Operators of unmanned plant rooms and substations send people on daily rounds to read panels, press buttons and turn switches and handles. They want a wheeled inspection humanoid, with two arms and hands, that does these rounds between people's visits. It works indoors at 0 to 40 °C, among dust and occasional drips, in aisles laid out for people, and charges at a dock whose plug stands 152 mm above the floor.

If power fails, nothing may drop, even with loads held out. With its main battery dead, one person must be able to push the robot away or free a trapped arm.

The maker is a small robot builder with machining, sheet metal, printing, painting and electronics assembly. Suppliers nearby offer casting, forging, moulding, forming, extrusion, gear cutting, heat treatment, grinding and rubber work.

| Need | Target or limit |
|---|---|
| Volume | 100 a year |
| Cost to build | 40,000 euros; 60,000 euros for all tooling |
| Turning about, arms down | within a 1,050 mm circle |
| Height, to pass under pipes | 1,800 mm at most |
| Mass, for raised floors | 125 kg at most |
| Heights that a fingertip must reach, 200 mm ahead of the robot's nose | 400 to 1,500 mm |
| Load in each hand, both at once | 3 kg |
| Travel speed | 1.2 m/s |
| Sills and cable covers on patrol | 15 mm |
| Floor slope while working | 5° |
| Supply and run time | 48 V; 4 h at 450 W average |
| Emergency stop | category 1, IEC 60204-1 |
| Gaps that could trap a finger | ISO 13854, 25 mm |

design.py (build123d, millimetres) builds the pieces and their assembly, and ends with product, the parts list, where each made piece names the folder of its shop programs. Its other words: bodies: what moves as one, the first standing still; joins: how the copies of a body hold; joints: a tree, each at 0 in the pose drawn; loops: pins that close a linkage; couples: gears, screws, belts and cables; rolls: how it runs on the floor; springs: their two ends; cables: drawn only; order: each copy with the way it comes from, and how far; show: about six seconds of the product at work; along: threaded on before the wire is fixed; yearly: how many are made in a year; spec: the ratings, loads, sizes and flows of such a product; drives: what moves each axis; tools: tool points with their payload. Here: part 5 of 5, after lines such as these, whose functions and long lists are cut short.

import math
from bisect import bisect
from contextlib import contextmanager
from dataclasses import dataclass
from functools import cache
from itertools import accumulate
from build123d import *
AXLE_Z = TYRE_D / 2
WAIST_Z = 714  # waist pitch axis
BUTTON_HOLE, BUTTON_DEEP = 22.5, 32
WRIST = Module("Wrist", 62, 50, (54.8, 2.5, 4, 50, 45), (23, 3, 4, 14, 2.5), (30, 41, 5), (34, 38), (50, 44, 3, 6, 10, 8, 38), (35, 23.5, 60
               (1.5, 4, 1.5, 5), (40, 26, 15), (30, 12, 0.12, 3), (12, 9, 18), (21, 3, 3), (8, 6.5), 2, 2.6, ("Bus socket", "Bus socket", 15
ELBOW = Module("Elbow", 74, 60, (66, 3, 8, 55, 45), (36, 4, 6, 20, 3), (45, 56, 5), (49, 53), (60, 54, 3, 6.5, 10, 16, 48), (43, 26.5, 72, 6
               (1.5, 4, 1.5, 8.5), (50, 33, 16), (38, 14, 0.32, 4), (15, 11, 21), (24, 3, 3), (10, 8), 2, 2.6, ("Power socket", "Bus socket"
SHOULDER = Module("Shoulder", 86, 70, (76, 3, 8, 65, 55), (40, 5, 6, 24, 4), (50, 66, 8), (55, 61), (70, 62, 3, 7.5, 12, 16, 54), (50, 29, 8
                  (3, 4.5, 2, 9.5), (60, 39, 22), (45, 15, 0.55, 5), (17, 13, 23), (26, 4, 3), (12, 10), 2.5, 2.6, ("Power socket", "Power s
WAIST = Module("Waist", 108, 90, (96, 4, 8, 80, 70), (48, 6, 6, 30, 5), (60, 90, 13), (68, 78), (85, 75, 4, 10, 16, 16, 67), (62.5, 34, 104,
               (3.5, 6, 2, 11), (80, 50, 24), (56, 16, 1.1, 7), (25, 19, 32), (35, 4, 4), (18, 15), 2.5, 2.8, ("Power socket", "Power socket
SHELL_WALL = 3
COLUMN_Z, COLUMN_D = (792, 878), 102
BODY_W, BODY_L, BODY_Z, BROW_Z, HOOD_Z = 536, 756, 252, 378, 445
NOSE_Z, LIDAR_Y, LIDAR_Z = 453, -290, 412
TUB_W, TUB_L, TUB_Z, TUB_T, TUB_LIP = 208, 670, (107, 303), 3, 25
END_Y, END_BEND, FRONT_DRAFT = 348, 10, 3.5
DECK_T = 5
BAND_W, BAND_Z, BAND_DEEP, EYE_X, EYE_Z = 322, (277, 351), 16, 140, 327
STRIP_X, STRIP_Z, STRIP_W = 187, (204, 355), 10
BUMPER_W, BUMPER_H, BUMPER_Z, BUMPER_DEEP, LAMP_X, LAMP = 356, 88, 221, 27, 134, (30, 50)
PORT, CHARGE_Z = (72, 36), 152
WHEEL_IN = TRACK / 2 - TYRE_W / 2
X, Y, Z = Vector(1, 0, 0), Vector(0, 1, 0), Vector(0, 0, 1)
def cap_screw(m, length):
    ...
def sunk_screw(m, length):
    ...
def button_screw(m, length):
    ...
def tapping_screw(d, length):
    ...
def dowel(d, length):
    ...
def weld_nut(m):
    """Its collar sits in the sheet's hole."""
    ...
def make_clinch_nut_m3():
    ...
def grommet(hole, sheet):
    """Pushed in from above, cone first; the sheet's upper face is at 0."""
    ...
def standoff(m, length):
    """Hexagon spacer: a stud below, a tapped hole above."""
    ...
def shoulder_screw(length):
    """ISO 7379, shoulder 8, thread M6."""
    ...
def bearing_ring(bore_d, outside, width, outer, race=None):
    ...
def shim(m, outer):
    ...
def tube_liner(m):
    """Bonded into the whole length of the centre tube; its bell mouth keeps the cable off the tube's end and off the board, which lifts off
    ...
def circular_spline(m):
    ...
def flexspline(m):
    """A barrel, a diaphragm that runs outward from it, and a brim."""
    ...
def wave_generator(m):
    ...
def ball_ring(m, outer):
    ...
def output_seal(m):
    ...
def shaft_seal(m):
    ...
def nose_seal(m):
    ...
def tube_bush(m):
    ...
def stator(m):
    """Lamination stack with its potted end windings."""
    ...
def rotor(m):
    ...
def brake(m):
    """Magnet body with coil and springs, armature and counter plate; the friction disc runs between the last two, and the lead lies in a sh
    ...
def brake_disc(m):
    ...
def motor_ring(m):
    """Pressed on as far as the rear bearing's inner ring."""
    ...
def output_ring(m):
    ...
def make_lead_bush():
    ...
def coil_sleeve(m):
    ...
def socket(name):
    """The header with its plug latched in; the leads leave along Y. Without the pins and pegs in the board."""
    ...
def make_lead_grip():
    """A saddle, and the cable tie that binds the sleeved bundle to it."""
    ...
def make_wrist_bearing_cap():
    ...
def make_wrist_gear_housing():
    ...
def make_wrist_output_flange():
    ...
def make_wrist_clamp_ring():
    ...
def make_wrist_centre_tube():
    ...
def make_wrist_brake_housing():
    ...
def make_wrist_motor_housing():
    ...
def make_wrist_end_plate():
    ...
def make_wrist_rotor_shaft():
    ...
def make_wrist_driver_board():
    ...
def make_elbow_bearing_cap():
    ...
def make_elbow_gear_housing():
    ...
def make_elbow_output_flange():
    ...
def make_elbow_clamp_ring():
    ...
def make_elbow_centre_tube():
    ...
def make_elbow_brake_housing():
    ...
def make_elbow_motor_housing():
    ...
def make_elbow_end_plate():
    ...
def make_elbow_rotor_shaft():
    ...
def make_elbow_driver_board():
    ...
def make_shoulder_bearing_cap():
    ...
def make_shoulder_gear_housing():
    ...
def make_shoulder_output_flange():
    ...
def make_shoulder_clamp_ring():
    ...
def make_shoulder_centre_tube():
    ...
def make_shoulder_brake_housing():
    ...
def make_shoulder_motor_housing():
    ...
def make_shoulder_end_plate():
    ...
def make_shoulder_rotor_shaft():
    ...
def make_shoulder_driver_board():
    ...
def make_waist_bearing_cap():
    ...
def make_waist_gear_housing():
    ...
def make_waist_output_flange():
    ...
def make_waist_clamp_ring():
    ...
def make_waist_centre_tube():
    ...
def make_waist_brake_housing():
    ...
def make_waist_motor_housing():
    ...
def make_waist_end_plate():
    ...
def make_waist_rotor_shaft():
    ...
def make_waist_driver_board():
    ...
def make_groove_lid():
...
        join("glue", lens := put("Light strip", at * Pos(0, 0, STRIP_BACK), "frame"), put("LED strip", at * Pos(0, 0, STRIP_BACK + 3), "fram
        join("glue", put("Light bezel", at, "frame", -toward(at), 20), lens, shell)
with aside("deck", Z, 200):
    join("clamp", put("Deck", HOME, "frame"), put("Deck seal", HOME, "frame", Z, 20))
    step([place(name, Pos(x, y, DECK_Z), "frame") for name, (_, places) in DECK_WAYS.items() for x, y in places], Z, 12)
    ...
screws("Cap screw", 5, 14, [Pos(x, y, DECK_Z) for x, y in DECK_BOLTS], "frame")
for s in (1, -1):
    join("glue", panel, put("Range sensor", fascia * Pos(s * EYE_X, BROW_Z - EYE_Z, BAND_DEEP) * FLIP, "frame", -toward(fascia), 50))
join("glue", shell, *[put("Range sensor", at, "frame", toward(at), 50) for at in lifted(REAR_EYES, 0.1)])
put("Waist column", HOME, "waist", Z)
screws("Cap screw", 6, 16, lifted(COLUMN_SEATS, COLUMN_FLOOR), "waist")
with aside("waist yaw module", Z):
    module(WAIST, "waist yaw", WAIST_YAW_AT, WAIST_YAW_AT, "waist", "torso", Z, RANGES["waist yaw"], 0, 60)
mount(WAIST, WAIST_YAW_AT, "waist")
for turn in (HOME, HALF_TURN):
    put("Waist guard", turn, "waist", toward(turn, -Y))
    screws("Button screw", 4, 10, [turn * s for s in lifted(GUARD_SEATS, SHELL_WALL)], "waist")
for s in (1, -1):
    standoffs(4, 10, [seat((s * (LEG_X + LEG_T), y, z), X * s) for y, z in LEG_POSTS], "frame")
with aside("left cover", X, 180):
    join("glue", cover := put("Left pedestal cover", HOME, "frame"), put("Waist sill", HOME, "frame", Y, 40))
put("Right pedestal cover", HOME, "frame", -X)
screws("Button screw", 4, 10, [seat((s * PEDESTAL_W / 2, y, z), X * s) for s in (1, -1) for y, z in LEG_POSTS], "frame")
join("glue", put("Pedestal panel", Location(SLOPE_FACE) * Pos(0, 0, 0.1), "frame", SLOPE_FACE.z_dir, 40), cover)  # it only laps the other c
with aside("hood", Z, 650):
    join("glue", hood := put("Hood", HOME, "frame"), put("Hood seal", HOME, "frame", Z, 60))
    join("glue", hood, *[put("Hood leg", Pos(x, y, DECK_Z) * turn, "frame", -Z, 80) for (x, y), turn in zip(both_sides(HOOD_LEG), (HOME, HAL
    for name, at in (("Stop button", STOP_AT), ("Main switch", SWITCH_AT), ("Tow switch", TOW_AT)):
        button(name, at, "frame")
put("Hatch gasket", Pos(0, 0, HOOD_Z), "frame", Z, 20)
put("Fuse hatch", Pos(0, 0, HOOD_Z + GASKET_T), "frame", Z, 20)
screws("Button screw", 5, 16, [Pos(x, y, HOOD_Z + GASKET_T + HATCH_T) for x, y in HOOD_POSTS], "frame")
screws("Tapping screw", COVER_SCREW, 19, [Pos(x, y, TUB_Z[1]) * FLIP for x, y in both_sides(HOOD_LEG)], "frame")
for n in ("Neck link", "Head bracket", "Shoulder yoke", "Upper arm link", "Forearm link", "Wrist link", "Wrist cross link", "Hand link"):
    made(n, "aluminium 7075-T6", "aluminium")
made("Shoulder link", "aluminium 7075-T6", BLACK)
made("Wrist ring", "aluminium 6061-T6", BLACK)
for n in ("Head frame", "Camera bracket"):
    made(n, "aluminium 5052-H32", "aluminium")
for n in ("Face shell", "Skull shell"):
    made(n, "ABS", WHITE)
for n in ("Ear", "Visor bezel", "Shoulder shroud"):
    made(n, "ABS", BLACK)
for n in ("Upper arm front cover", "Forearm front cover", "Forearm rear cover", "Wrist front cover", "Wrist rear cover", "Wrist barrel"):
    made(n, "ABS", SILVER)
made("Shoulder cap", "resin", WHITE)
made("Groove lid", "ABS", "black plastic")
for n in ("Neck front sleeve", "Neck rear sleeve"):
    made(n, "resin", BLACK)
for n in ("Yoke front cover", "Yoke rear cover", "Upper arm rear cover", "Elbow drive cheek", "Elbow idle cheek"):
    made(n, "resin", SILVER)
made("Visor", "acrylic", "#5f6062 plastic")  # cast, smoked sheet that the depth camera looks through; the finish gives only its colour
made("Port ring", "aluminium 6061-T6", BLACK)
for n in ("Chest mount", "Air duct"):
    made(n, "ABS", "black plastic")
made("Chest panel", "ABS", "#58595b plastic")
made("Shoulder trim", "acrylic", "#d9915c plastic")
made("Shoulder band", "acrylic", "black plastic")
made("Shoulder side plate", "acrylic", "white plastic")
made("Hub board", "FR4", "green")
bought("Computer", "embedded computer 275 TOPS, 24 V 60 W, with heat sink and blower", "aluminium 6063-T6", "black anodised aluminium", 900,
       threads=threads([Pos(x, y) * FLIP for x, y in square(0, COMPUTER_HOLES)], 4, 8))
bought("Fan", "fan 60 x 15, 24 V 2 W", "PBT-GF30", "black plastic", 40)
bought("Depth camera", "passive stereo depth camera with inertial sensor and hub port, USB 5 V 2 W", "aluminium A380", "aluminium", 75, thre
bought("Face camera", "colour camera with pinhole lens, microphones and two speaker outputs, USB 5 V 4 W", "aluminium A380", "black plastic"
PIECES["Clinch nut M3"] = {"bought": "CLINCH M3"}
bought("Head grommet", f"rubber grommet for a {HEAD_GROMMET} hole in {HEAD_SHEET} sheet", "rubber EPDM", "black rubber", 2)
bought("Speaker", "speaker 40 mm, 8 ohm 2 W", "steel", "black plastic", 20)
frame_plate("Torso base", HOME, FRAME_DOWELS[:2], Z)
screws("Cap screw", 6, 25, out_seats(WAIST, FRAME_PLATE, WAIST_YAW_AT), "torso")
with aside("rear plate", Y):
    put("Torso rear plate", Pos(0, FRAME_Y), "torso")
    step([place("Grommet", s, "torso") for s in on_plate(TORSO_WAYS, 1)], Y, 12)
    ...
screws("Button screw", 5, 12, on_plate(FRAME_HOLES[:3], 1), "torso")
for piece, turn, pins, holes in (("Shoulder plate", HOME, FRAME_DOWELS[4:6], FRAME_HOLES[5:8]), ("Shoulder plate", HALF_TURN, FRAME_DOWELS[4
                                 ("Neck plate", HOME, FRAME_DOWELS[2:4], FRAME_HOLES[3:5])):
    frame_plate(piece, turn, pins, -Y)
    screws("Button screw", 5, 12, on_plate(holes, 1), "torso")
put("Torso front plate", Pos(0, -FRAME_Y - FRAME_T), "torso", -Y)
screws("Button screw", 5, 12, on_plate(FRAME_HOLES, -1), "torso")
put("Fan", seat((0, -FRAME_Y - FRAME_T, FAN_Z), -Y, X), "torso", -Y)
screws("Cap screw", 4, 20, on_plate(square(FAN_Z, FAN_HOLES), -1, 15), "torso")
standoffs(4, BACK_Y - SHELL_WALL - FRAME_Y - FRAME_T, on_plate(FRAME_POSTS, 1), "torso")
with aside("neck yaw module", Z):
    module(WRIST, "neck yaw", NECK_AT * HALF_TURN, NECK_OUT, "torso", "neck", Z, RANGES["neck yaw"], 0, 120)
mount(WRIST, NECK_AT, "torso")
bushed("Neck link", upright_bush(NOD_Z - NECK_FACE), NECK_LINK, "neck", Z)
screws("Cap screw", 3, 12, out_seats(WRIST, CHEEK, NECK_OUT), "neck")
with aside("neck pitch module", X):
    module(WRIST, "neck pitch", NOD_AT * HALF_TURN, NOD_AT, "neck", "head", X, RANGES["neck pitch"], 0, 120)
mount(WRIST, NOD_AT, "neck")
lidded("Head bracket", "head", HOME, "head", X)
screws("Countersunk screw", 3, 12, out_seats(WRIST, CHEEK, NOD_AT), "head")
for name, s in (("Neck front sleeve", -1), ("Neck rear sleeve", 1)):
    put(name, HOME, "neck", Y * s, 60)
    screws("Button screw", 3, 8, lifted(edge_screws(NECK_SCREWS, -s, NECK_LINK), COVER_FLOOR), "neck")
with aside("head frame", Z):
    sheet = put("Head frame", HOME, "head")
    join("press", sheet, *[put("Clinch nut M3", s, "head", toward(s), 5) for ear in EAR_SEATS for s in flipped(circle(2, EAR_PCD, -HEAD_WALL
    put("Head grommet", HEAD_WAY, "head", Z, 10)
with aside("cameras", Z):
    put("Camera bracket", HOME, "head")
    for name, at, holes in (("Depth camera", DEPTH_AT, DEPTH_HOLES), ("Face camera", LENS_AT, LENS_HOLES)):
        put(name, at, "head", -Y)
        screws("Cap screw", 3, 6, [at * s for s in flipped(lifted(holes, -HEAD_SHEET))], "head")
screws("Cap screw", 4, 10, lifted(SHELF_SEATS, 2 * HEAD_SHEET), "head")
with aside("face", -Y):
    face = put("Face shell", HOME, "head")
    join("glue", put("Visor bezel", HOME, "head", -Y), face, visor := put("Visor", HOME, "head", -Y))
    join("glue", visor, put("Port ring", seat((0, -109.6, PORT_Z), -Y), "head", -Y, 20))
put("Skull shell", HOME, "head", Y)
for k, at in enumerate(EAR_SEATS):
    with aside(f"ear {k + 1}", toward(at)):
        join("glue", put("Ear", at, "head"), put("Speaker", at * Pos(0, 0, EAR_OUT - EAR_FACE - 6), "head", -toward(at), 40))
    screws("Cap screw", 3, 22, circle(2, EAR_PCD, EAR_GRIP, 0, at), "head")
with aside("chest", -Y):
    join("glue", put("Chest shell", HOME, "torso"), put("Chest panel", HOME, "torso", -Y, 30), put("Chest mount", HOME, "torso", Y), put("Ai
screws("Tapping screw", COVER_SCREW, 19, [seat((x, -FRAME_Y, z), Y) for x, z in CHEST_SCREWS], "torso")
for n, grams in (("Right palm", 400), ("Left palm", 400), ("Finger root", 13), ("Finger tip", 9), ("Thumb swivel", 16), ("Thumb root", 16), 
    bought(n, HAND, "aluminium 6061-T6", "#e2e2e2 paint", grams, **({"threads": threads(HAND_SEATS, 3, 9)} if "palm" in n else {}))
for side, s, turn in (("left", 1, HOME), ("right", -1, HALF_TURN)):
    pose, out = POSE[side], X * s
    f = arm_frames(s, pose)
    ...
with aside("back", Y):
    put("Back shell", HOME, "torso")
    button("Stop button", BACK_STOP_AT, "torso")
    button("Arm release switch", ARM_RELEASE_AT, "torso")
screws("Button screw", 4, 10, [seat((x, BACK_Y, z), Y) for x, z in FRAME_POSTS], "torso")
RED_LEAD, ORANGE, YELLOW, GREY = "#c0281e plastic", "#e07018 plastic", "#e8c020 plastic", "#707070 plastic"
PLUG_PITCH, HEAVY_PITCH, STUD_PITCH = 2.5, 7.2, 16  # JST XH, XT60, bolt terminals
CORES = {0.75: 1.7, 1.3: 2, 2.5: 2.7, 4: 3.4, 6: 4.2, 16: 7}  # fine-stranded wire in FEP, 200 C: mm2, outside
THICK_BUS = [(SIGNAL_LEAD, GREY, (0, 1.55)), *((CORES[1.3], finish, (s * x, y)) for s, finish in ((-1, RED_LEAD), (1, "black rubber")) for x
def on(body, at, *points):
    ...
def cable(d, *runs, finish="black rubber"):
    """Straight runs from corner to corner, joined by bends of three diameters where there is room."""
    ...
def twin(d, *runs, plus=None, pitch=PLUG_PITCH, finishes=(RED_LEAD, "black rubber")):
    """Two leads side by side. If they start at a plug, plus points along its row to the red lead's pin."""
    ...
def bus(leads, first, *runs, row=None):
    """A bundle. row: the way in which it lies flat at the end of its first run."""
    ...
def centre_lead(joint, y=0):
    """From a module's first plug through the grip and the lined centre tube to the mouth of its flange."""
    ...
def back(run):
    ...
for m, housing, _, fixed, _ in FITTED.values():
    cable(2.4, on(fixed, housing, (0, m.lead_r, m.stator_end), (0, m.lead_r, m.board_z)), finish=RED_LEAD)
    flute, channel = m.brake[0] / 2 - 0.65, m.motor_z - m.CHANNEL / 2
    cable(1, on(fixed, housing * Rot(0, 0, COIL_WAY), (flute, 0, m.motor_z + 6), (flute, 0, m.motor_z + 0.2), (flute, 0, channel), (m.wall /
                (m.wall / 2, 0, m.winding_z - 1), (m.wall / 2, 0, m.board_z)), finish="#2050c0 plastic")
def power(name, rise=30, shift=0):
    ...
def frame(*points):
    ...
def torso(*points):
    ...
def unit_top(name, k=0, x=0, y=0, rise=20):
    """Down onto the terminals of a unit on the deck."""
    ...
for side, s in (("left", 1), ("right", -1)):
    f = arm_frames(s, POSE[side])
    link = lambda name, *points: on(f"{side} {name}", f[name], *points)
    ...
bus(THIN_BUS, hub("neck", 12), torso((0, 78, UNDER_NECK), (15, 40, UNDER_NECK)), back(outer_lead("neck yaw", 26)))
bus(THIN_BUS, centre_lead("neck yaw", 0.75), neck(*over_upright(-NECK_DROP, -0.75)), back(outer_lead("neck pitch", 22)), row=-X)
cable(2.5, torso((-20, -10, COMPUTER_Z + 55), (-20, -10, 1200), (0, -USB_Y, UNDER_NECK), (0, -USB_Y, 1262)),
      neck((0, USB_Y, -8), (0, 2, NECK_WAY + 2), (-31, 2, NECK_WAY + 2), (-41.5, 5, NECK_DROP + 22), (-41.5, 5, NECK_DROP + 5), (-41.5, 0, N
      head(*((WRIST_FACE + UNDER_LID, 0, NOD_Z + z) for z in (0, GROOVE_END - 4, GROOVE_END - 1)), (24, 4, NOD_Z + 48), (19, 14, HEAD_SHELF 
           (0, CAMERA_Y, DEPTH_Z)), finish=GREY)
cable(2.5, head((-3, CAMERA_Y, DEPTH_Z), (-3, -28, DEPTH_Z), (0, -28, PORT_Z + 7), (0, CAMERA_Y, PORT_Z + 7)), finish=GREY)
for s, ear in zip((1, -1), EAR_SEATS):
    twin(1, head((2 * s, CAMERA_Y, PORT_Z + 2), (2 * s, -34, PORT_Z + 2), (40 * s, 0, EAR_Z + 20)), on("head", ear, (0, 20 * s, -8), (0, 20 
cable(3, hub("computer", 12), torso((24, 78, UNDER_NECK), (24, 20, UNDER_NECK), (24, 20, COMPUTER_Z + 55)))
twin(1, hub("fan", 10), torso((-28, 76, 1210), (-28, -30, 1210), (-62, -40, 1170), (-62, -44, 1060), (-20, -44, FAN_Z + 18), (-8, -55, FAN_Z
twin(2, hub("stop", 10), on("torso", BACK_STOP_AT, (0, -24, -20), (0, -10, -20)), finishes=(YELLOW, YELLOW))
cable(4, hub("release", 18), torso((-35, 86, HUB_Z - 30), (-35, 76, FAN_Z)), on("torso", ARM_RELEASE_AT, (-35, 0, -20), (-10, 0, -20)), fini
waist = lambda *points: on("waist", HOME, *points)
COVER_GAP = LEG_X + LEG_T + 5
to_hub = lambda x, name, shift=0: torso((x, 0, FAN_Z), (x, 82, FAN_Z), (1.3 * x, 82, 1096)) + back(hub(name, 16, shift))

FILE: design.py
for d, y, tube, start, end, finish in ((CORES[6], -5.9, (-4.7, -1.7), power("trunk", 45, -STUD_PITCH / 2), to_hub(20, "supply", -5.5), RED_LEAD),
                                       (CORES[6], -1.6, (-4.3, 2.5), power("trunk", 45, STUD_PITCH / 2), to_hub(14, "supply", 5.5), "black rubber"),
                                       (4.5, 2.8, (-0.5, 4.8), power("trunk signals", 52), to_hub(-13, "bus"), YELLOW),
                                       (3, 6.6, (3.4, 4.3), power("lidar", 60), torso((0, 10, 1030), (0, 10, COMPUTER_Z - 55)), GREY)):
    cable(d, start, frame((-COVER_GAP, 104 - y, 372 + y), (-COVER_GAP, 36 + y, 400 + y), (-COVER_GAP, y - 14, 600), (-COVER_GAP - 1.5, y, WAIST_Z - 30), (-COVER_GAP - 1.5, y, WAIST_Z)),
          waist((-54, y, WAIST_Z), (-54, y, WAIST_Z + 46), (TRUNK_X, y, WAIST_Z + 62), (TRUNK_X, y, COLUMN_Z[0] + 14), (*tube, COLUMN_Z[0] + 36), (*tube, 880)),
          torso((*tube, YAW_FACE_Z + 24)), end, finish=finish)
bus(THICK_BUS, power("waist", 45), frame((COVER_GAP, 104, 372), (COVER_GAP, 36, 400), (COVER_GAP, -14, 600), (COVER_GAP, 0, WAIST_Z - 30), (COVER_GAP, 0, WAIST_Z)), back(centre_lead("waist pitch")))
bus(THICK_BUS, centre_lead("waist yaw", 3.8), torso((0, -3.8, YAW_FACE_Z + 30)), to_hub(-20, "waist"))

# Supply: 16 mm2 from the battery and through the contactors, 4 mm2 from each charging port through its relay
BATTERY_SOCKET = TUB_Z[0] + TUB_T + BATTERY[2] - 10
twin(CORES[16], power("battery", 50), frame((0, SUPPLY_Y, 370), (0, SUPPLY_Y, BATTERY_SOCKET)), plus=-X, pitch=STUD_PITCH)
cable(2, power("switch", 24, 3), frame((0, SUPPLY_Y - 6, 338), (0, SUPPLY_Y - 6, BATTERY_SOCKET)), finish=GREY)
cable(CORES[16], power("to contactors", 70), unit_top("Contactor", 0, 10, 12, 24), finish=ORANGE)
cable(CORES[16], back(unit_top("Contactor", 0, -8, -12, 36)), frame((-100, 132, 402), (100, 132, 402)), unit_top("Contactor", 1, 8, -12, 36), finish=ORANGE)
cable(CORES[16], back(unit_top("Contactor", 1, -10, 12, 24)), back(power("from contactors", 70)), finish=ORANGE)
twin(CORES[2.5], power("converter in", 40), unit_top("Converter", 0, 22, 0, 20), plus=Y, pitch=4.2)
twin(CORES[2.5], power("converter out", 60), frame((-100, 206, 380), (-160, 206, 380)), unit_top("Converter", 0, 6, -20, 22), plus=Y, pitch=5)
for k, (end, s, turn) in enumerate((("front", -1, HOME), ("rear", 1, HALF_TURN))):
    x, port = s * CHARGE_X, turn * CHARGE_AT
    way = lambda shift: frame((x, SUPPLY_Y + shift, 360), *([(x, SUPPLY_Y + shift, 272 - shift), (x, -END_Y + 15 - shift, 272 - shift)] if s < 0 else [(x, SUPPLY_Y + shift, 260)]))
    twin(CORES[4], power(f"charge {end}", 40), frame((104 * s, 254, 360)), unit_top("Charge relay", k, 0, -9, 20), plus=-X, pitch=HEAVY_PITCH)
    twin(CORES[4], back(unit_top("Charge relay", k, 0, 9, 20)), way(0), on("frame", port, (-CHARGE_X, 0, -15), (10.5 - PORT[0] / 2, 0, -15)))
    cable(2, back(unit_top("Charge relay", k, 11 * s, 9, 20)), way(6), on("frame", port, (-CHARGE_X, 8, -9), (10.5 - PORT[0] / 2, 8, -9)), finish=GREY)  # pilot poles to coil
    cable(2, back(unit_top("Charge relay", k, 11 * s, 0, 56)), frame((150, 262, 396)), unit_top("Safety relay", 0, -14, 14 + 6 * k, 38), finish=YELLOW)  # mirror contact
under = lambda at: on("frame", at, (0, 0, -BUTTON_DEEP - 14), (0, 0, -BUTTON_DEEP))
twin(2, power("switch", 30, -2), under(SWITCH_AT), plus=-X)
cable(5, power("tow", 30), under(TOW_AT), finish=GREY)
cable(4, power("rescue battery", 72), frame((-72, 128, 392), (-104, 104, 392), (-110, -120, 376)), unit_top("Rescue battery", 0, 20, 30, 20))

# Stop circuit: the buttons and the radio stop to the relay, and from there to each contactor's coil, mirror contact and 24 V pole
cable(5, power("relay", 62), unit_top("Safety relay", 0, -10, -6, 24))
twin(2, back(under(STOP_AT)), frame((40, 300, 399), (150, 290, 392)), unit_top("Safety relay", 0, 0, 36, 22), finishes=(YELLOW, YELLOW))
cable(3, back(unit_top("Radio stop", 0, 0, 16, 42)), unit_top("Safety relay", 0, 14, -36, 16), finish=YELLOW)
cable(4, back(unit_top("Safety relay", 0, -12, -36, 24)), unit_top("Contactor", 1, 12, 10, 16))
cable(4, back(unit_top("Safety relay", 0, 0, -36, 52)), frame((110, 126, 412), (-104, 126, 412)), unit_top("Contactor", 0, 12, -12, 44))

# Wheels, lamps and sensors
for k, (side, s) in enumerate((("right", -1), ("left", 1))):
    twin(CORES[4], power(f"{side} wheels", 30), frame((74 * s, 120, 350), (104 * s, 110, 352), (116 * s, 70, 364)), unit_top("Wheel controller", k, -20 * s, 40, 20), plus=-X, pitch=HEAVY_PITCH)
    cable(3, power("wheel signals", 40, 2 * s), frame((60, 114, 358 - 14 * (s < 0)), (100 * s, 100, 344), (108 * s, 30, 358)), unit_top("Wheel controller", k, -20 * s, 14, 14), finish=GREY)
    for end, axle, way in (("front", AXLES[0], -1), ("rear", AXLES[1], 1)):
        x, y, stub = WHEEL_LEAD[0] * s, WHEEL_LEAD[1] * way, axle - 54 * way
        cable(6, back(unit_top("Wheel controller", k, -4 * s, 56 * way, 22)), frame((x, y, 366), (x, y, 276), (x, y + 44 * way, 266)),
              on(f"{end} {side} knuckle", HOME, (166 * s, stub, AXLE_Z + 12), ((WHEEL_IN + 8) * s, stub, AXLE_Z + 12)))
    feed = lambda lane, pin=-PLUG_PITCH: power("lamps front", 54 + 4 * lane, pin) + frame((36 * s, -60, 372 + 4 * lane), (42 * s, -215, 366 + 4 * lane))
    cable(2.5, feed(0, 2 * s), frame((EYE_X * s, -300, EYE_Z), (EYE_X * s, -335, EYE_Z + 1)))
    twin(1, feed(1), frame((STRIP_X * s, -300, STRIP_LEAD)), on("frame", Location(FRONT_FACE), *((STRIP_X * s, STRIP_LEAD - BROW_Z, z) for z in (-20, STRIP_BACK + 1.15))), plus=-X)
    for way, start in ((-1, feed(-1)), (1, power("lamps rear", 14) + frame((30 * s, 286, 334), (100 * s, 290, 334)))):
        x, y = LAMP_LEAD[0] * s, LAMP_LEAD[1] * way
        twin(1.4, start, frame((x, y, 342), (x, y, 280), (LAMP_X * s, 340 * way, BUMPER_Z), (LAMP_X * s, way * (END_Y + BEAM[0] + SHELL_WALL - 15.8), BUMPER_Z)), plus=-X)
for k, at in enumerate(REAR_EYES):
    cable(2.5, power("lamps rear", 22 + 4 * k, PLUG_PITCH), on("frame", at, (0, 0, -44), (0, 0, 0.1 - EYE_DEEP)))
cable(3, power("lidar", 66, 5), frame((-44, 40, 376), (-20, -100, 376), (0, LIDAR_Y, 388), (0, LIDAR_Y, LIDAR_Z)), finish=GREY)


def copies(piece, shape):
    return [at * shape for at in PLACES[piece]]


if __name__ == "__main__":
    assembly = Compound(children=[
        *copies("Tub half", make_tub_half()),  # Tub half
        *copies("Weld nut M5", weld_nut(5)),  # Weld nut M5
        *copies("Weld nut M6", weld_nut(6)),  # Weld nut M6

        *copies("Tub end", make_tub_end()),  # Tub end
        *copies("Button screw M5x12", button_screw(5, 12)),  # Button screw M5x12
        *copies("Charge port", make_charge_port()),  # Charge port
        *copies("Cap screw M3x6", cap_screw(3, 6)),  # Cap screw M3x6
        *copies("Skirt", make_skirt()),  # Skirt
        *copies("Suspension mount", make_suspension_mount()),  # Suspension mount
        *copies("Pivot bush", make_pivot_bush()),  # Pivot bush
        *copies("Dowel 4x12", dowel(4, 12)),  # Dowel 4x12
        *copies("Cap screw M6x20", cap_screw(6, 20)),  # Cap screw M6x20
        *copies("Wishbone", make_wishbone()),  # Wishbone
        *copies("Shoulder screw 8x70", shoulder_screw(70)),  # Shoulder screw 8x70
        *copies("Knuckle", make_knuckle()),  # Knuckle
        *copies("Wheel motor", make_wheel_motor()),  # Wheel motor
        *copies("Wheel hub", make_wheel_hub()),  # Wheel hub
        *copies("Cap screw M6x25", cap_screw(6, 25)),  # Cap screw M6x25
        *copies("Stone guard", make_stone_guard()),  # Stone guard
        *copies("Button screw M5x10", button_screw(5, 10)),  # Button screw M5x10
        *copies("Damper body", make_damper_body()),  # Damper body
        *copies("Suspension spring", make_suspension_spring()),  # Suspension spring
        *copies("Damper rod", make_damper_rod()),  # Damper rod
        *copies("Shoulder screw 8x30", shoulder_screw(30)),  # Shoulder screw 8x30
        *copies("Lock nut M6", make_lock_nut_m6()),  # Lock nut M6
        *copies("Rim", make_rim()),  # Rim
        *copies("Tyre", make_tyre()),  # Tyre
        *copies("Cap screw M8x14", cap_screw(8, 14)),  # Cap screw M8x14
        *copies("Battery", make_battery()),  # Battery
        *copies("Button screw M6x12", button_screw(6, 12)),  # Button screw M6x12
        *copies("Lower body", make_lower_body()),  # Lower body
        *copies("Fascia", make_fascia()),  # Fascia
        *copies("Bumper beam", make_bumper_beam()),  # Bumper beam
        *copies("Cap screw M5x12", cap_screw(5, 12)),  # Cap screw M5x12
        *copies("Bumper", make_bumper()),  # Bumper
        *copies("Lamp", make_lamp()),  # Lamp
        *copies("Light strip", make_light_strip()),  # Light strip
        *copies("LED strip", make_led_strip()),  # LED strip
        *copies("Light bezel", make_light_bezel()),  # Light bezel
        *copies("Deck", make_deck()),  # Deck
        *copies("Deck seal", make_deck_seal()),  # Deck seal
        *copies("Grommet", grommet(DECK_WAYS["Grommet"][0], DECK_T)),  # Grommet
        *copies("Wheel grommet", grommet(DECK_WAYS["Wheel grommet"][0], DECK_T)),  # Wheel grommet
        *copies("Lamp grommet", grommet(DECK_WAYS["Lamp grommet"][0], DECK_T)),  # Lamp grommet
        *copies("Wheel controller", make_wheel_controller()),  # Wheel controller
        *copies("Cap screw M4x8", cap_screw(4, 8)),  # Cap screw M4x8
        *copies("Contactor", make_contactor()),  # Contactor
        *copies("Charge relay", make_charge_relay()),  # Charge relay
        *copies("Converter", make_converter()),  # Converter
        *copies("Safety relay", make_safety_relay()),  # Safety relay
        *copies("Radio stop", make_radio_stop()),  # Radio stop
        *copies("Rescue battery", make_rescue_battery()),  # Rescue battery
        *copies("Standoff M3x10", standoff(3, 10)),  # Standoff M3x10
        *copies("Power board", make_power_board()),  # Power board
        *copies("Hood post", make_hood_post()),  # Hood post
        *copies("Cap screw M5x14", cap_screw(5, 14)),  # Cap screw M5x14
        *copies("Lidar", make_lidar()),  # Lidar
        *copies("Lidar bracket", make_lidar_bracket()),  # Lidar bracket
        *copies("Cap screw M3x8", cap_screw(3, 8)),  # Cap screw M3x8
        *copies("Cap screw M4x6", cap_screw(4, 6)),  # Cap screw M4x6
        *copies("Waist block", make_waist_block()),  # Waist block
        *copies("Waist motor housing", make_waist_motor_housing()),  # Waist motor housing
        *copies("Waist stator", stator(WAIST)),  # Waist stator
        *copies("Waist coil sleeve", coil_sleeve(WAIST)),  # Waist coil sleeve
        *copies("Waist end plate", make_waist_end_plate()),  # Waist end plate
        *copies("Lead bush", make_lead_bush()),  # Lead bush
        *copies("Waist ball outer ring", ball_ring(WAIST, True)),  # Waist ball outer ring
        *copies("Waist ball inner ring", ball_ring(WAIST, False)),  # Waist ball inner ring
        *copies("Waist rotor shaft", make_waist_rotor_shaft()),  # Waist rotor shaft
        *copies("Waist rotor", rotor(WAIST)),  # Waist rotor
        *copies("Waist tube bush", tube_bush(WAIST)),  # Waist tube bush
        *copies("Waist motor ring", motor_ring(WAIST)),  # Waist motor ring
        *copies("Cap screw M2x8", cap_screw(2, 8)),  # Cap screw M2x8
        *copies("Waist brake housing", make_waist_brake_housing()),  # Waist brake housing
        *copies("Waist shaft seal", shaft_seal(WAIST)),  # Waist shaft seal
        *copies("Waist brake", brake(WAIST)),  # Waist brake
        *copies("Waist brake disc", brake_disc(WAIST)),  # Waist brake disc
        *copies("Waist flexspline", flexspline(WAIST)),  # Waist flexspline
        *copies("Waist wave generator", wave_generator(WAIST)),  # Waist wave generator
        *copies("Waist output flange", make_waist_output_flange()),  # Waist output flange
        *copies("Waist nose seal", nose_seal(WAIST)),  # Waist nose seal
        *copies("Waist centre tube", make_waist_centre_tube()),  # Waist centre tube
        *copies("Waist circular spline", circular_spline(WAIST)),  # Waist circular spline
        *copies("Cap screw M4x16", cap_screw(4, 16)),  # Cap screw M4x16
        *copies("Waist gear housing", make_waist_gear_housing()),  # Waist gear housing
        *copies("Waist roller outer ring", bearing_ring(*WAIST.roller, True)),  # Waist roller outer ring
        *copies("Waist roller inner ring", bearing_ring(*WAIST.roller, False)),  # Waist roller inner ring
        *copies("Waist inner shim", shim(WAIST, False)),  # Waist inner shim
        *copies("Waist clamp ring", make_waist_clamp_ring()),  # Waist clamp ring
        *copies("Dowel 5x15", dowel(5, 15)),  # Dowel 5x15
        *copies("Waist outer shim", shim(WAIST, True)),  # Waist outer shim
        *copies("Waist bearing cap", make_waist_bearing_cap()),  # Waist bearing cap
        *copies("Waist output seal", output_seal(WAIST)),  # Waist output seal
        *copies("Cap screw M4x70", cap_screw(4, 70)),  # Cap screw M4x70
        *copies("Waist output ring", output_ring(WAIST)),  # Waist output ring
        *copies("Waist driver board", make_waist_driver_board()),  # Waist driver board
        *copies("Power socket", socket("Power socket")),  # Power socket
        *copies("Lead grip", make_lead_grip()),  # Lead grip
        *copies("Cap screw M2.5x12", cap_screw(2.5, 12)),  # Cap screw M2.5x12
        *copies("Waist tube liner", tube_liner(WAIST)),  # Waist tube liner
        *copies("Cap screw M4x80", cap_screw(4, 80)),  # Cap screw M4x80
        *copies("Waist trunnion", make_waist_trunnion()),  # Waist trunnion
        *copies("Cap screw M5x16", cap_screw(5, 16)),  # Cap screw M5x16
        *copies("Idler outer ring", bearing_ring(*IDLER, True, IDLER[0] + 4)),  # Idler outer ring
        *copies("Idler inner ring", bearing_ring(*IDLER, False, IDLER[0] + 4)),  # Idler inner ring
        *copies("Pedestal drive plate", make_pedestal_drive_plate()),  # Pedestal drive plate
        *copies("Cap screw M6x16", cap_screw(6, 16)),  # Cap screw M6x16
        *copies("Balancer anchor", make_balancer_anchor()),  # Balancer anchor
        *copies("Balancer clevis", make_balancer_clevis()),  # Balancer clevis
        *copies("Balancer body", make_balancer_body()),  # Balancer body
        *copies("Balancer rod", make_balancer_rod()),  # Balancer rod
        *copies("Cap screw M6x35", cap_screw(6, 35)),  # Cap screw M6x35
        *copies("Pedestal tie", make_pedestal_tie()),  # Pedestal tie
        *copies("Pedestal idler plate", make_pedestal_idler_plate()),  # Pedestal idler plate
        *copies("Range sensor", make_range_sensor()),  # Range sensor
        *copies("Waist column", make_waist_column()),  # Waist column
        *copies("Waist guard", make_waist_guard()),  # Waist guard
        *copies("Button screw M4x10", button_screw(4, 10)),  # Button screw M4x10
        *copies("Standoff M4x10", standoff(4, 10)),  # Standoff M4x10
        *copies("Left pedestal cover", make_left_pedestal_cover()),  # Left pedestal cover
        *copies("Waist sill", make_waist_sill()),  # Waist sill
        *copies("Right pedestal cover", make_right_pedestal_cover()),  # Right pedestal cover
        *copies("Pedestal panel", make_pedestal_panel()),  # Pedestal panel
        *copies("Hood", make_hood()),  # Hood
        *copies("Hood seal", make_hood_seal()),  # Hood seal
        *copies("Hood leg", make_hood_leg()),  # Hood leg
        *copies("Stop button", make_stop_button()),  # Stop button
        *copies("Switch nut", make_switch_nut()),  # Switch nut
        *copies("Main switch", make_main_switch()),  # Main switch
        *copies("Tow switch", make_tow_switch()),  # Tow switch
        *copies("Hatch gasket", make_hatch_gasket()),  # Hatch gasket
        *copies("Fuse hatch", make_fuse_hatch()),  # Fuse hatch
        *copies("Button screw M5x16", button_screw(5, 16)),  # Button screw M5x16
        *copies("Tapping screw 2.9x19", tapping_screw(2.9, 19)),  # Tapping screw 2.9x19
        *copies("Torso base", make_torso_base()),  # Torso base
        *copies("Torso rear plate", make_torso_rear_plate()),  # Torso rear plate
        *copies("Computer", make_computer()),  # Computer
        *copies("Button screw M4x12", button_screw(4, 12)),  # Button screw M4x12
        *copies("Hub board", make_hub_board()),  # Hub board
        *copies("Shoulder plate", make_shoulder_plate()),  # Shoulder plate
        *copies("Neck plate", make_neck_plate()),  # Neck plate
        *copies("Torso front plate", make_torso_front_plate()),  # Torso front plate
        *copies("Fan", make_fan()),  # Fan
        *copies("Cap screw M4x20", cap_screw(4, 20)),  # Cap screw M4x20
        *copies("Standoff M4x38", standoff(4, 38)),  # Standoff M4x38
        *copies("Wrist motor housing", make_wrist_motor_housing()),  # Wrist motor housing
        *copies("Wrist stator", stator(WRIST)),  # Wrist stator
        *copies("Wrist coil sleeve", coil_sleeve(WRIST)),  # Wrist coil sleeve
        *copies("Wrist end plate", make_wrist_end_plate()),  # Wrist end plate
        *copies("Wrist ball outer ring", ball_ring(WRIST, True)),  # Wrist ball outer ring
        *copies("Wrist ball inner ring", ball_ring(WRIST, False)),  # Wrist ball inner ring
        *copies("Wrist rotor shaft", make_wrist_rotor_shaft()),  # Wrist rotor shaft
        *copies("Wrist rotor", rotor(WRIST)),  # Wrist rotor
        *copies("Wrist tube bush", tube_bush(WRIST)),  # Wrist tube bush
        *copies("Wrist motor ring", motor_ring(WRIST)),  # Wrist motor ring
        *copies("Wrist brake housing", make_wrist_brake_housing()),  # Wrist brake housing
        *copies("Wrist shaft seal", shaft_seal(WRIST)),  # Wrist shaft seal
        *copies("Wrist brake", brake(WRIST)),  # Wrist brake
        *copies("Wrist brake disc", brake_disc(WRIST)),  # Wrist brake disc
        *copies("Wrist flexspline", flexspline(WRIST)),  # Wrist flexspline
        *copies("Wrist wave generator", wave_generator(WRIST)),  # Wrist wave generator
        *copies("Wrist output flange", make_wrist_output_flange()),  # Wrist output flange
        *copies("Wrist nose seal", nose_seal(WRIST)),  # Wrist nose seal
        *copies("Wrist centre tube", make_wrist_centre_tube()),  # Wrist centre tube
        *copies("Wrist circular spline", circular_spline(WRIST)),  # Wrist circular spline
        *copies("Cap screw M3x10", cap_screw(3, 10)),  # Cap screw M3x10
        *copies("Wrist gear housing", make_wrist_gear_housing()),  # Wrist gear housing
        *copies("Wrist roller outer ring", bearing_ring(*WRIST.roller, True)),  # Wrist roller outer ring
        *copies("Wrist roller inner ring", bearing_ring(*WRIST.roller, False)),  # Wrist roller inner ring
        *copies("Wrist inner shim", shim(WRIST, False)),  # Wrist inner shim
        *copies("Wrist clamp ring", make_wrist_clamp_ring()),  # Wrist clamp ring
        *copies("Dowel 2.5x8", dowel(2.5, 8)),  # Dowel 2.5x8
        *copies("Wrist outer shim", shim(WRIST, True)),  # Wrist outer shim
        *copies("Wrist bearing cap", make_wrist_bearing_cap()),  # Wrist bearing cap
        *copies("Wrist output seal", output_seal(WRIST)),  # Wrist output seal
        *copies("Cap screw M2.5x45", cap_screw(2.5, 45)),  # Cap screw M2.5x45
        *copies("Wrist output ring", output_ring(WRIST)),  # Wrist output ring
        *copies("Wrist driver board", make_wrist_driver_board()),  # Wrist driver board
        *copies("Bus socket", socket("Bus socket")),  # Bus socket
        *copies("Cap screw M2x12", cap_screw(2, 12)),  # Cap screw M2x12
        *copies("Wrist tube liner", tube_liner(WRIST)),  # Wrist tube liner
        *copies("Cap screw M2.5x50", cap_screw(2.5, 50)),  # Cap screw M2.5x50
        *copies("Neck link", make_neck_link()),  # Neck link
        *copies("Upright bush", link_bush("Upright bush")),  # Upright bush
        *copies("Cap screw M3x12", cap_screw(3, 12)),  # Cap screw M3x12
        *copies("Head bracket", make_head_bracket()),  # Head bracket
        *copies("Groove lid", make_groove_lid()),  # Groove lid
        *copies("Countersunk screw M3x12", sunk_screw(3, 12)),  # Countersunk screw M3x12
        *copies("Neck front sleeve", make_neck_front_sleeve()),  # Neck front sleeve
        *copies("Button screw M3x8", button_screw(3, 8)),  # Button screw M3x8
        *copies("Neck rear sleeve", make_neck_rear_sleeve()),  # Neck rear sleeve
        *copies("Head frame", make_head_frame()),  # Head frame
        *copies("Clinch nut M3", make_clinch_nut_m3()),  # Clinch nut M3
        *copies("Head grommet", make_head_grommet()),  # Head grommet
        *copies("Camera bracket", make_camera_bracket()),  # Camera bracket
        *copies("Depth camera", make_depth_camera()),  # Depth camera
        *copies("Face camera", make_face_camera()),  # Face camera
        *copies("Cap screw M4x10", cap_screw(4, 10)),  # Cap screw M4x10
        *copies("Face shell", make_face_shell()),  # Face shell
        *copies("Visor bezel", make_visor_bezel()),  # Visor bezel
        *copies("Visor", make_visor()),  # Visor
        *copies("Port ring", make_port_ring()),  # Port ring
        *copies("Skull shell", make_skull_shell()),  # Skull shell
        *copies("Ear", make_ear()),  # Ear
        *copies("Speaker", make_speaker()),  # Speaker
        *copies("Cap screw M3x22", cap_screw(3, 22)),  # Cap screw M3x22
        *copies("Chest shell", make_chest_shell()),  # Chest shell
        *copies("Chest panel", make_chest_panel()),  # Chest panel
        *copies("Chest mount", make_chest_mount()),  # Chest mount
        *copies("Air duct", make_air_duct()),  # Air duct
        *copies("Shoulder motor housing", make_shoulder_motor_housing()),  # Shoulder motor housing
        *copies("Shoulder stator", stator(SHOULDER)),  # Shoulder stator
        *copies("Shoulder coil sleeve", coil_sleeve(SHOULDER)),  # Shoulder coil sleeve
        *copies("Shoulder end plate", make_shoulder_end_plate()),  # Shoulder end plate
        *copies("Shoulder ball outer ring", ball_ring(SHOULDER, True)),  # Shoulder ball outer ring
        *copies("Shoulder ball inner ring", ball_ring(SHOULDER, False)),  # Shoulder ball inner ring
        *copies("Shoulder rotor shaft", make_shoulder_rotor_shaft()),  # Shoulder rotor shaft
        *copies("Shoulder rotor", rotor(SHOULDER)),  # Shoulder rotor
        *copies("Shoulder tube bush", tube_bush(SHOULDER)),  # Shoulder tube bush
        *copies("Shoulder motor ring", motor_ring(SHOULDER)),  # Shoulder motor ring
        *copies("Shoulder brake housing", make_shoulder_brake_housing()),  # Shoulder brake housing
        *copies("Shoulder shaft seal", shaft_seal(SHOULDER)),  # Shoulder shaft seal
        *copies("Shoulder brake", brake(SHOULDER)),  # Shoulder brake
        *copies("Shoulder brake disc", brake_disc(SHOULDER)),  # Shoulder brake disc
        *copies("Shoulder flexspline", flexspline(SHOULDER)),  # Shoulder flexspline
        *copies("Shoulder wave generator", wave_generator(SHOULDER)),  # Shoulder wave generator
        *copies("Shoulder output flange", make_shoulder_output_flange()),  # Shoulder output flange
        *copies("Shoulder nose seal", nose_seal(SHOULDER)),  # Shoulder nose seal
        *copies("Shoulder centre tube", make_shoulder_centre_tube()),  # Shoulder centre tube
        *copies("Shoulder circular spline", circular_spline(SHOULDER)),  # Shoulder circular spline
        *copies("Shoulder gear housing", make_shoulder_gear_housing()),  # Shoulder gear housing
        *copies("Shoulder roller outer ring", bearing_ring(*SHOULDER.roller, True)),  # Shoulder roller outer ring
        *copies("Shoulder roller inner ring", bearing_ring(*SHOULDER.roller, False)),  # Shoulder roller inner ring
        *copies("Shoulder inner shim", shim(SHOULDER, False)),  # Shoulder inner shim
        *copies("Shoulder clamp ring", make_shoulder_clamp_ring()),  # Shoulder clamp ring
        *copies("Shoulder outer shim", shim(SHOULDER, True)),  # Shoulder outer shim
        *copies("Shoulder bearing cap", make_shoulder_bearing_cap()),  # Shoulder bearing cap
        *copies("Shoulder output seal", output_seal(SHOULDER)),  # Shoulder output seal
        *copies("Cap screw M3x55", cap_screw(3, 55)),  # Cap screw M3x55
        *copies("Shoulder output ring", output_ring(SHOULDER)),  # Shoulder output ring
        *copies("Shoulder driver board", make_shoulder_driver_board()),  # Shoulder driver board
        *copies("Shoulder tube liner", tube_liner(SHOULDER)),  # Shoulder tube liner
        *copies("Cap screw M3x65", cap_screw(3, 65)),  # Cap screw M3x65
        *copies("Standoff M4x40", standoff(4, 40)),  # Standoff M4x40
        *copies("Shoulder trim", make_shoulder_trim()),  # Shoulder trim
        *copies("Shoulder band", make_shoulder_band()),  # Shoulder band
        *copies("Shoulder side plate", make_shoulder_side_plate()),  # Shoulder side plate
        *copies("Button screw M4x25", button_screw(4, 25)),  # Button screw M4x25
        *copies("Shoulder link", make_shoulder_link()),  # Shoulder link
        *copies("Upper arm link", make_upper_arm_link()),  # Upper arm link
        *copies("Cup bush", link_bush("Cup bush")),  # Cup bush
        *copies("Cheek bush", link_bush("Cheek bush")),  # Cheek bush
        *copies("Elbow motor housing", make_elbow_motor_housing()),  # Elbow motor housing
        *copies("Elbow stator", stator(ELBOW)),  # Elbow stator
        *copies("Elbow coil sleeve", coil_sleeve(ELBOW)),  # Elbow coil sleeve
        *copies("Elbow end plate", make_elbow_end_plate()),  # Elbow end plate
        *copies("Elbow ball outer ring", ball_ring(ELBOW, True)),  # Elbow ball outer ring
        *copies("Elbow ball inner ring", ball_ring(ELBOW, False)),  # Elbow ball inner ring
        *copies("Elbow rotor shaft", make_elbow_rotor_shaft()),  # Elbow rotor shaft
        *copies("Elbow rotor", rotor(ELBOW)),  # Elbow rotor
        *copies("Elbow tube bush", tube_bush(ELBOW)),  # Elbow tube bush
        *copies("Elbow motor ring", motor_ring(ELBOW)),  # Elbow motor ring
        *copies("Elbow brake housing", make_elbow_brake_housing()),  # Elbow brake housing
        *copies("Elbow shaft seal", shaft_seal(ELBOW)),  # Elbow shaft seal
        *copies("Elbow brake", brake(ELBOW)),  # Elbow brake
        *copies("Elbow brake disc", brake_disc(ELBOW)),  # Elbow brake disc
        *copies("Elbow flexspline", flexspline(ELBOW)),  # Elbow flexspline
        *copies("Elbow wave generator", wave_generator(ELBOW)),  # Elbow wave generator
        *copies("Elbow output flange", make_elbow_output_flange()),  # Elbow output flange
        *copies("Elbow nose seal", nose_seal(ELBOW)),  # Elbow nose seal
        *copies("Elbow centre tube", make_elbow_centre_tube()),  # Elbow centre tube
        *copies("Elbow circular spline", circular_spline(ELBOW)),  # Elbow circular spline
        *copies("Elbow gear housing", make_elbow_gear_housing()),  # Elbow gear housing
        *copies("Elbow roller outer ring", bearing_ring(*ELBOW.roller, True)),  # Elbow roller outer ring
        *copies("Elbow roller inner ring", bearing_ring(*ELBOW.roller, False)),  # Elbow roller inner ring
        *copies("Elbow inner shim", shim(ELBOW, False)),  # Elbow inner shim
        *copies("Elbow clamp ring", make_elbow_clamp_ring()),  # Elbow clamp ring
        *copies("Dowel 3x9", dowel(3, 9)),  # Dowel 3x9
        *copies("Elbow outer shim", shim(ELBOW, True)),  # Elbow outer shim
        *copies("Elbow bearing cap", make_elbow_bearing_cap()),  # Elbow bearing cap
        *copies("Elbow output seal", output_seal(ELBOW)),  # Elbow output seal
        *copies("Cap screw M3x45", cap_screw(3, 45)),  # Cap screw M3x45
        *copies("Elbow output ring", output_ring(ELBOW)),  # Elbow output ring
        *copies("Elbow driver board", make_elbow_driver_board()),  # Elbow driver board
        *copies("Elbow tube liner", tube_liner(ELBOW)),  # Elbow tube liner
        *copies("Shoulder yoke", make_shoulder_yoke()),  # Shoulder yoke
        *copies("Cap screw M4x14", cap_screw(4, 14)),  # Cap screw M4x14
        *copies("Upper arm front cover", make_upper_arm_front_cover()),  # Upper arm front cover
        *copies("Upper arm rear cover", make_upper_arm_rear_cover()),  # Upper arm rear cover
        *copies("Forearm link", make_forearm_link()),  # Forearm link
        *copies("Forearm front cover", make_forearm_front_cover()),  # Forearm front cover
        *copies("Forearm rear cover", make_forearm_rear_cover()),  # Forearm rear cover
        *copies("Wrist link", make_wrist_link()),  # Wrist link
        *copies("Wrist front cover", make_wrist_front_cover()),  # Wrist front cover
        *copies("Wrist rear cover", make_wrist_rear_cover()),  # Wrist rear cover
        *copies("Wrist cross link", make_wrist_cross_link()),  # Wrist cross link
        *copies("Wrist barrel", make_wrist_barrel()),  # Wrist barrel
        *copies("Left palm", make_left_palm()),  # Left palm
        *copies("Finger root", make_finger_root()),  # Finger root
        *copies("Finger tip", make_finger_tip()),  # Finger tip
        *copies("Thumb swivel", make_thumb_swivel()),  # Thumb swivel
        *copies("Thumb root", make_thumb_root()),  # Thumb root
        *copies("Thumb middle", make_thumb_middle()),  # Thumb middle
        *copies("Thumb tip", make_thumb_tip()),  # Thumb tip
        *copies("Wrist ring", make_wrist_ring()),  # Wrist ring
        *copies("Hand link", make_hand_link()),  # Hand link
        *copies("Cap screw M3x30", cap_screw(3, 30)),  # Cap screw M3x30
        *copies("Countersunk screw M4x14", sunk_screw(4, 14)),  # Countersunk screw M4x14
        *copies("Elbow drive cheek", make_elbow_drive_cheek()),  # Elbow drive cheek
        *copies("Elbow idle cheek", make_elbow_idle_cheek()),  # Elbow idle cheek
        *copies("Button screw M3x6", button_screw(3, 6)),  # Button screw M3x6
        *copies("Shoulder shroud", make_shoulder_shroud()),  # Shoulder shroud
        *copies("Yoke front cover", make_yoke_front_cover()),  # Yoke front cover
        *copies("Yoke rear cover", make_yoke_rear_cover()),  # Yoke rear cover
        *copies("Shoulder cap", make_shoulder_cap()),  # Shoulder cap
        *copies("Right palm", make_right_palm()),  # Right palm
        *copies("Back shell", make_back_shell()),  # Back shell
        *copies("Arm release switch", make_arm_release_switch()),  # Arm release switch
    ])

product = {
    "name": "Vortex wheeled inspection humanoid",
    "yearly": 100,

    "pieces": PIECES,
    "bodies": BODIES,
    "joins": JOINS,
    "joints": JOINTS,
    "loops": LOOPS,
    "couples": COUPLES,
    "springs": SPRINGS,
    "drives": DRIVES,
    # Fully bowed with both payloads at full reach, and with the springs' sag, the centre of mass is 85 behind the front axle and 440 high: it tips at
    # 11 degrees or 1.9 m/s2, nearly twice the stop's ramp. The spring brakes alone, if power fails, give 2.6 m/s2. That it bears up to a bow of 20 degrees;
    # beyond, the controller keeps to 0.3 m/s, which is little over half the energy that it takes to tip.
    "tools": TOOLS,
    "rolls": {"along": [0, -1, 0], "wheels": WHEELS},
    # Rails:  battery 48 V, 80 A fuse in the pack, 16 mm2 on bolt terminals; the main switch works the pack's own switch, so all is dead when it is off
    #         drives 48 V, 73 A with every motor at its rating and 162 A with all at peak, through one pole of both contactors in series
    #         logic 24 V, 6 A, from the 16 A converter; it stays on after a stop. Fuses: 7.5 A for the trunk, 3 A for the base
    #         brakes and hands 24 V, 8 A, from the converter through the other pole of both contactors.
    #         Fuses: 10 A for the trunk (2 x 0.75 mm2), and for the 0.5 mm2 leads 5 A each arm, 3 A the wheels, 2 A the neck and each waist module
    #         reserve 24 V from the rescue battery, which the logic rail keeps charged; 5 A fuse
    # Wheels: each hub motor (5 A, 14 A peak), with its encoder and brake, has one cable from its side's wheel controller,
    #         whose feed (28 A peak) is 4 mm2 with an XT60 plug and a 30 A fuse. The brake coils are wired straight through to the tow switch
    # Joints: each module's driver board works its motor and its brake by leads inside the module, and reads both absolute encoder rings; the twist
    #         between the two gives the torque. The bus (48 V, ground, and a lead with the brakes' 24 V, CAN and the halt line) runs from socket to socket
    #         through the lined centre tubes. Its crimped contacts are threaded one by one, and then clipped into their plug.
    #         Rated / peak current with all motors beyond at once:
    #           trunk, power board - hub board                   43 / 87 A   6 mm2         bolts, XT90      50 A fuse
    #           hub board - shoulder pitch - roll - arm twist    17 / 33 A   2 x 1.3 mm2   XT60, 2 x 13 A   25 A fuse
    #           - elbow - forearm twist - wrist - hand (24 V)     6 / 11 A   0.75 mm2      13 A             10 A fuse on the arm twist's and the elbow's board
    #           power board - waist pitch; hub - waist yaw        8 / 17 A   2 x 1.3 mm2   XT30, 2 x 13 A   20 A fuse each
    #           hub board - neck yaw - neck pitch                 2 /  4 A   0.75 mm2      13 A             5 A fuse
    # Computer and fan: logic rail from the hub board. Cameras, microphones and speakers: USB from the computer through the neck
    # Lidar, range sensors, lamps and light strips: logic rail from the power board; the lidar reports by the network line, the range sensors on CAN.
    #         Three of these look backward over the pedestal's shadow, and the robot reverses at 0.3 m/s at most
    # Charge: 30 A fuse and a relay for each port. Its poles are dead until the dock feeds the coil by the pilot poles, and the drives are off meanwhile
    # Stop:   category 1 of IEC 60204-1. Either button or the radio stop opens both channels of the safety relay. Its instant contacts drop the halt line:
    #         the wheels ramp down at 1 m/s2, and each joint's driver brakes its motor. A quarter second later gates on that driver, with no software,
    #         block its three upper switches and let its spring brake close. After 1.5 s the timed contacts drop both contactors,
    #         which cuts all 34 drives, the hands too, and closes the wheels' brakes
    # Rescue: both ways run from the rescue battery, so they work with the pack flat or the main switch off. The tow switch stays set: it drops the safety relay
    #         and lifts the wheels' brakes alone, with their windings open. The arm release switch is live once the relay's timed contacts have dropped.
    #         While it is held, the drivers of that one arm lift their brakes with their windings shorted, so that it gives slowly; the hand keeps its grip
    "cables": CABLES,
    "order": ORDER[0],
    "show": [{"move": {"roll": 350, "neck yaw": 45, "right arm twist": 10, "right wrist yaw": 56, "right wrist pitch": -19, "left wrist pitch": -25}, "seconds": 1.3},
             {"move": {"waist yaw": 25, "waist pitch": 14, "neck yaw": -15, "neck pitch": 15, "right shoulder pitch": 70, "right shoulder roll": 14, "right elbow": -22,
                       "right forearm twist": -120, "right middle finger": 75, "right ring finger": 75, "right little finger": 75, "right thumb swing": -40}, "seconds": 1.4},
             {"move": {"right shoulder pitch": 88, "right elbow": -46, "right wrist pitch": -5}, "seconds": 0.6},
             {"move": {"waist yaw": -25, "neck yaw": 20, "neck pitch": -10, "right shoulder pitch": 20, "right elbow": 30, "left shoulder pitch": 62, "left shoulder roll": 25,
                       "left arm twist": -22, "left elbow": -75, "left wrist yaw": -15, "left thumb swing": 25}, "seconds": 1.3},
             {"move": {"left index finger": 38, "left middle finger": 42, "left ring finger": 45, "left little finger": 45, "left thumb": 6, "left forearm twist": 85}, "seconds": 0.8},
             {"move": {name: 0 for name in ("roll", *(d["joint"] for d in DRIVES if "wheel" not in d["joint"]))}, "seconds": 1.4}],
    "spec": {"grams": 100000, "size": [None, None, 1600], "volts": 48, "watts": 450, "run_hours": 4},
}
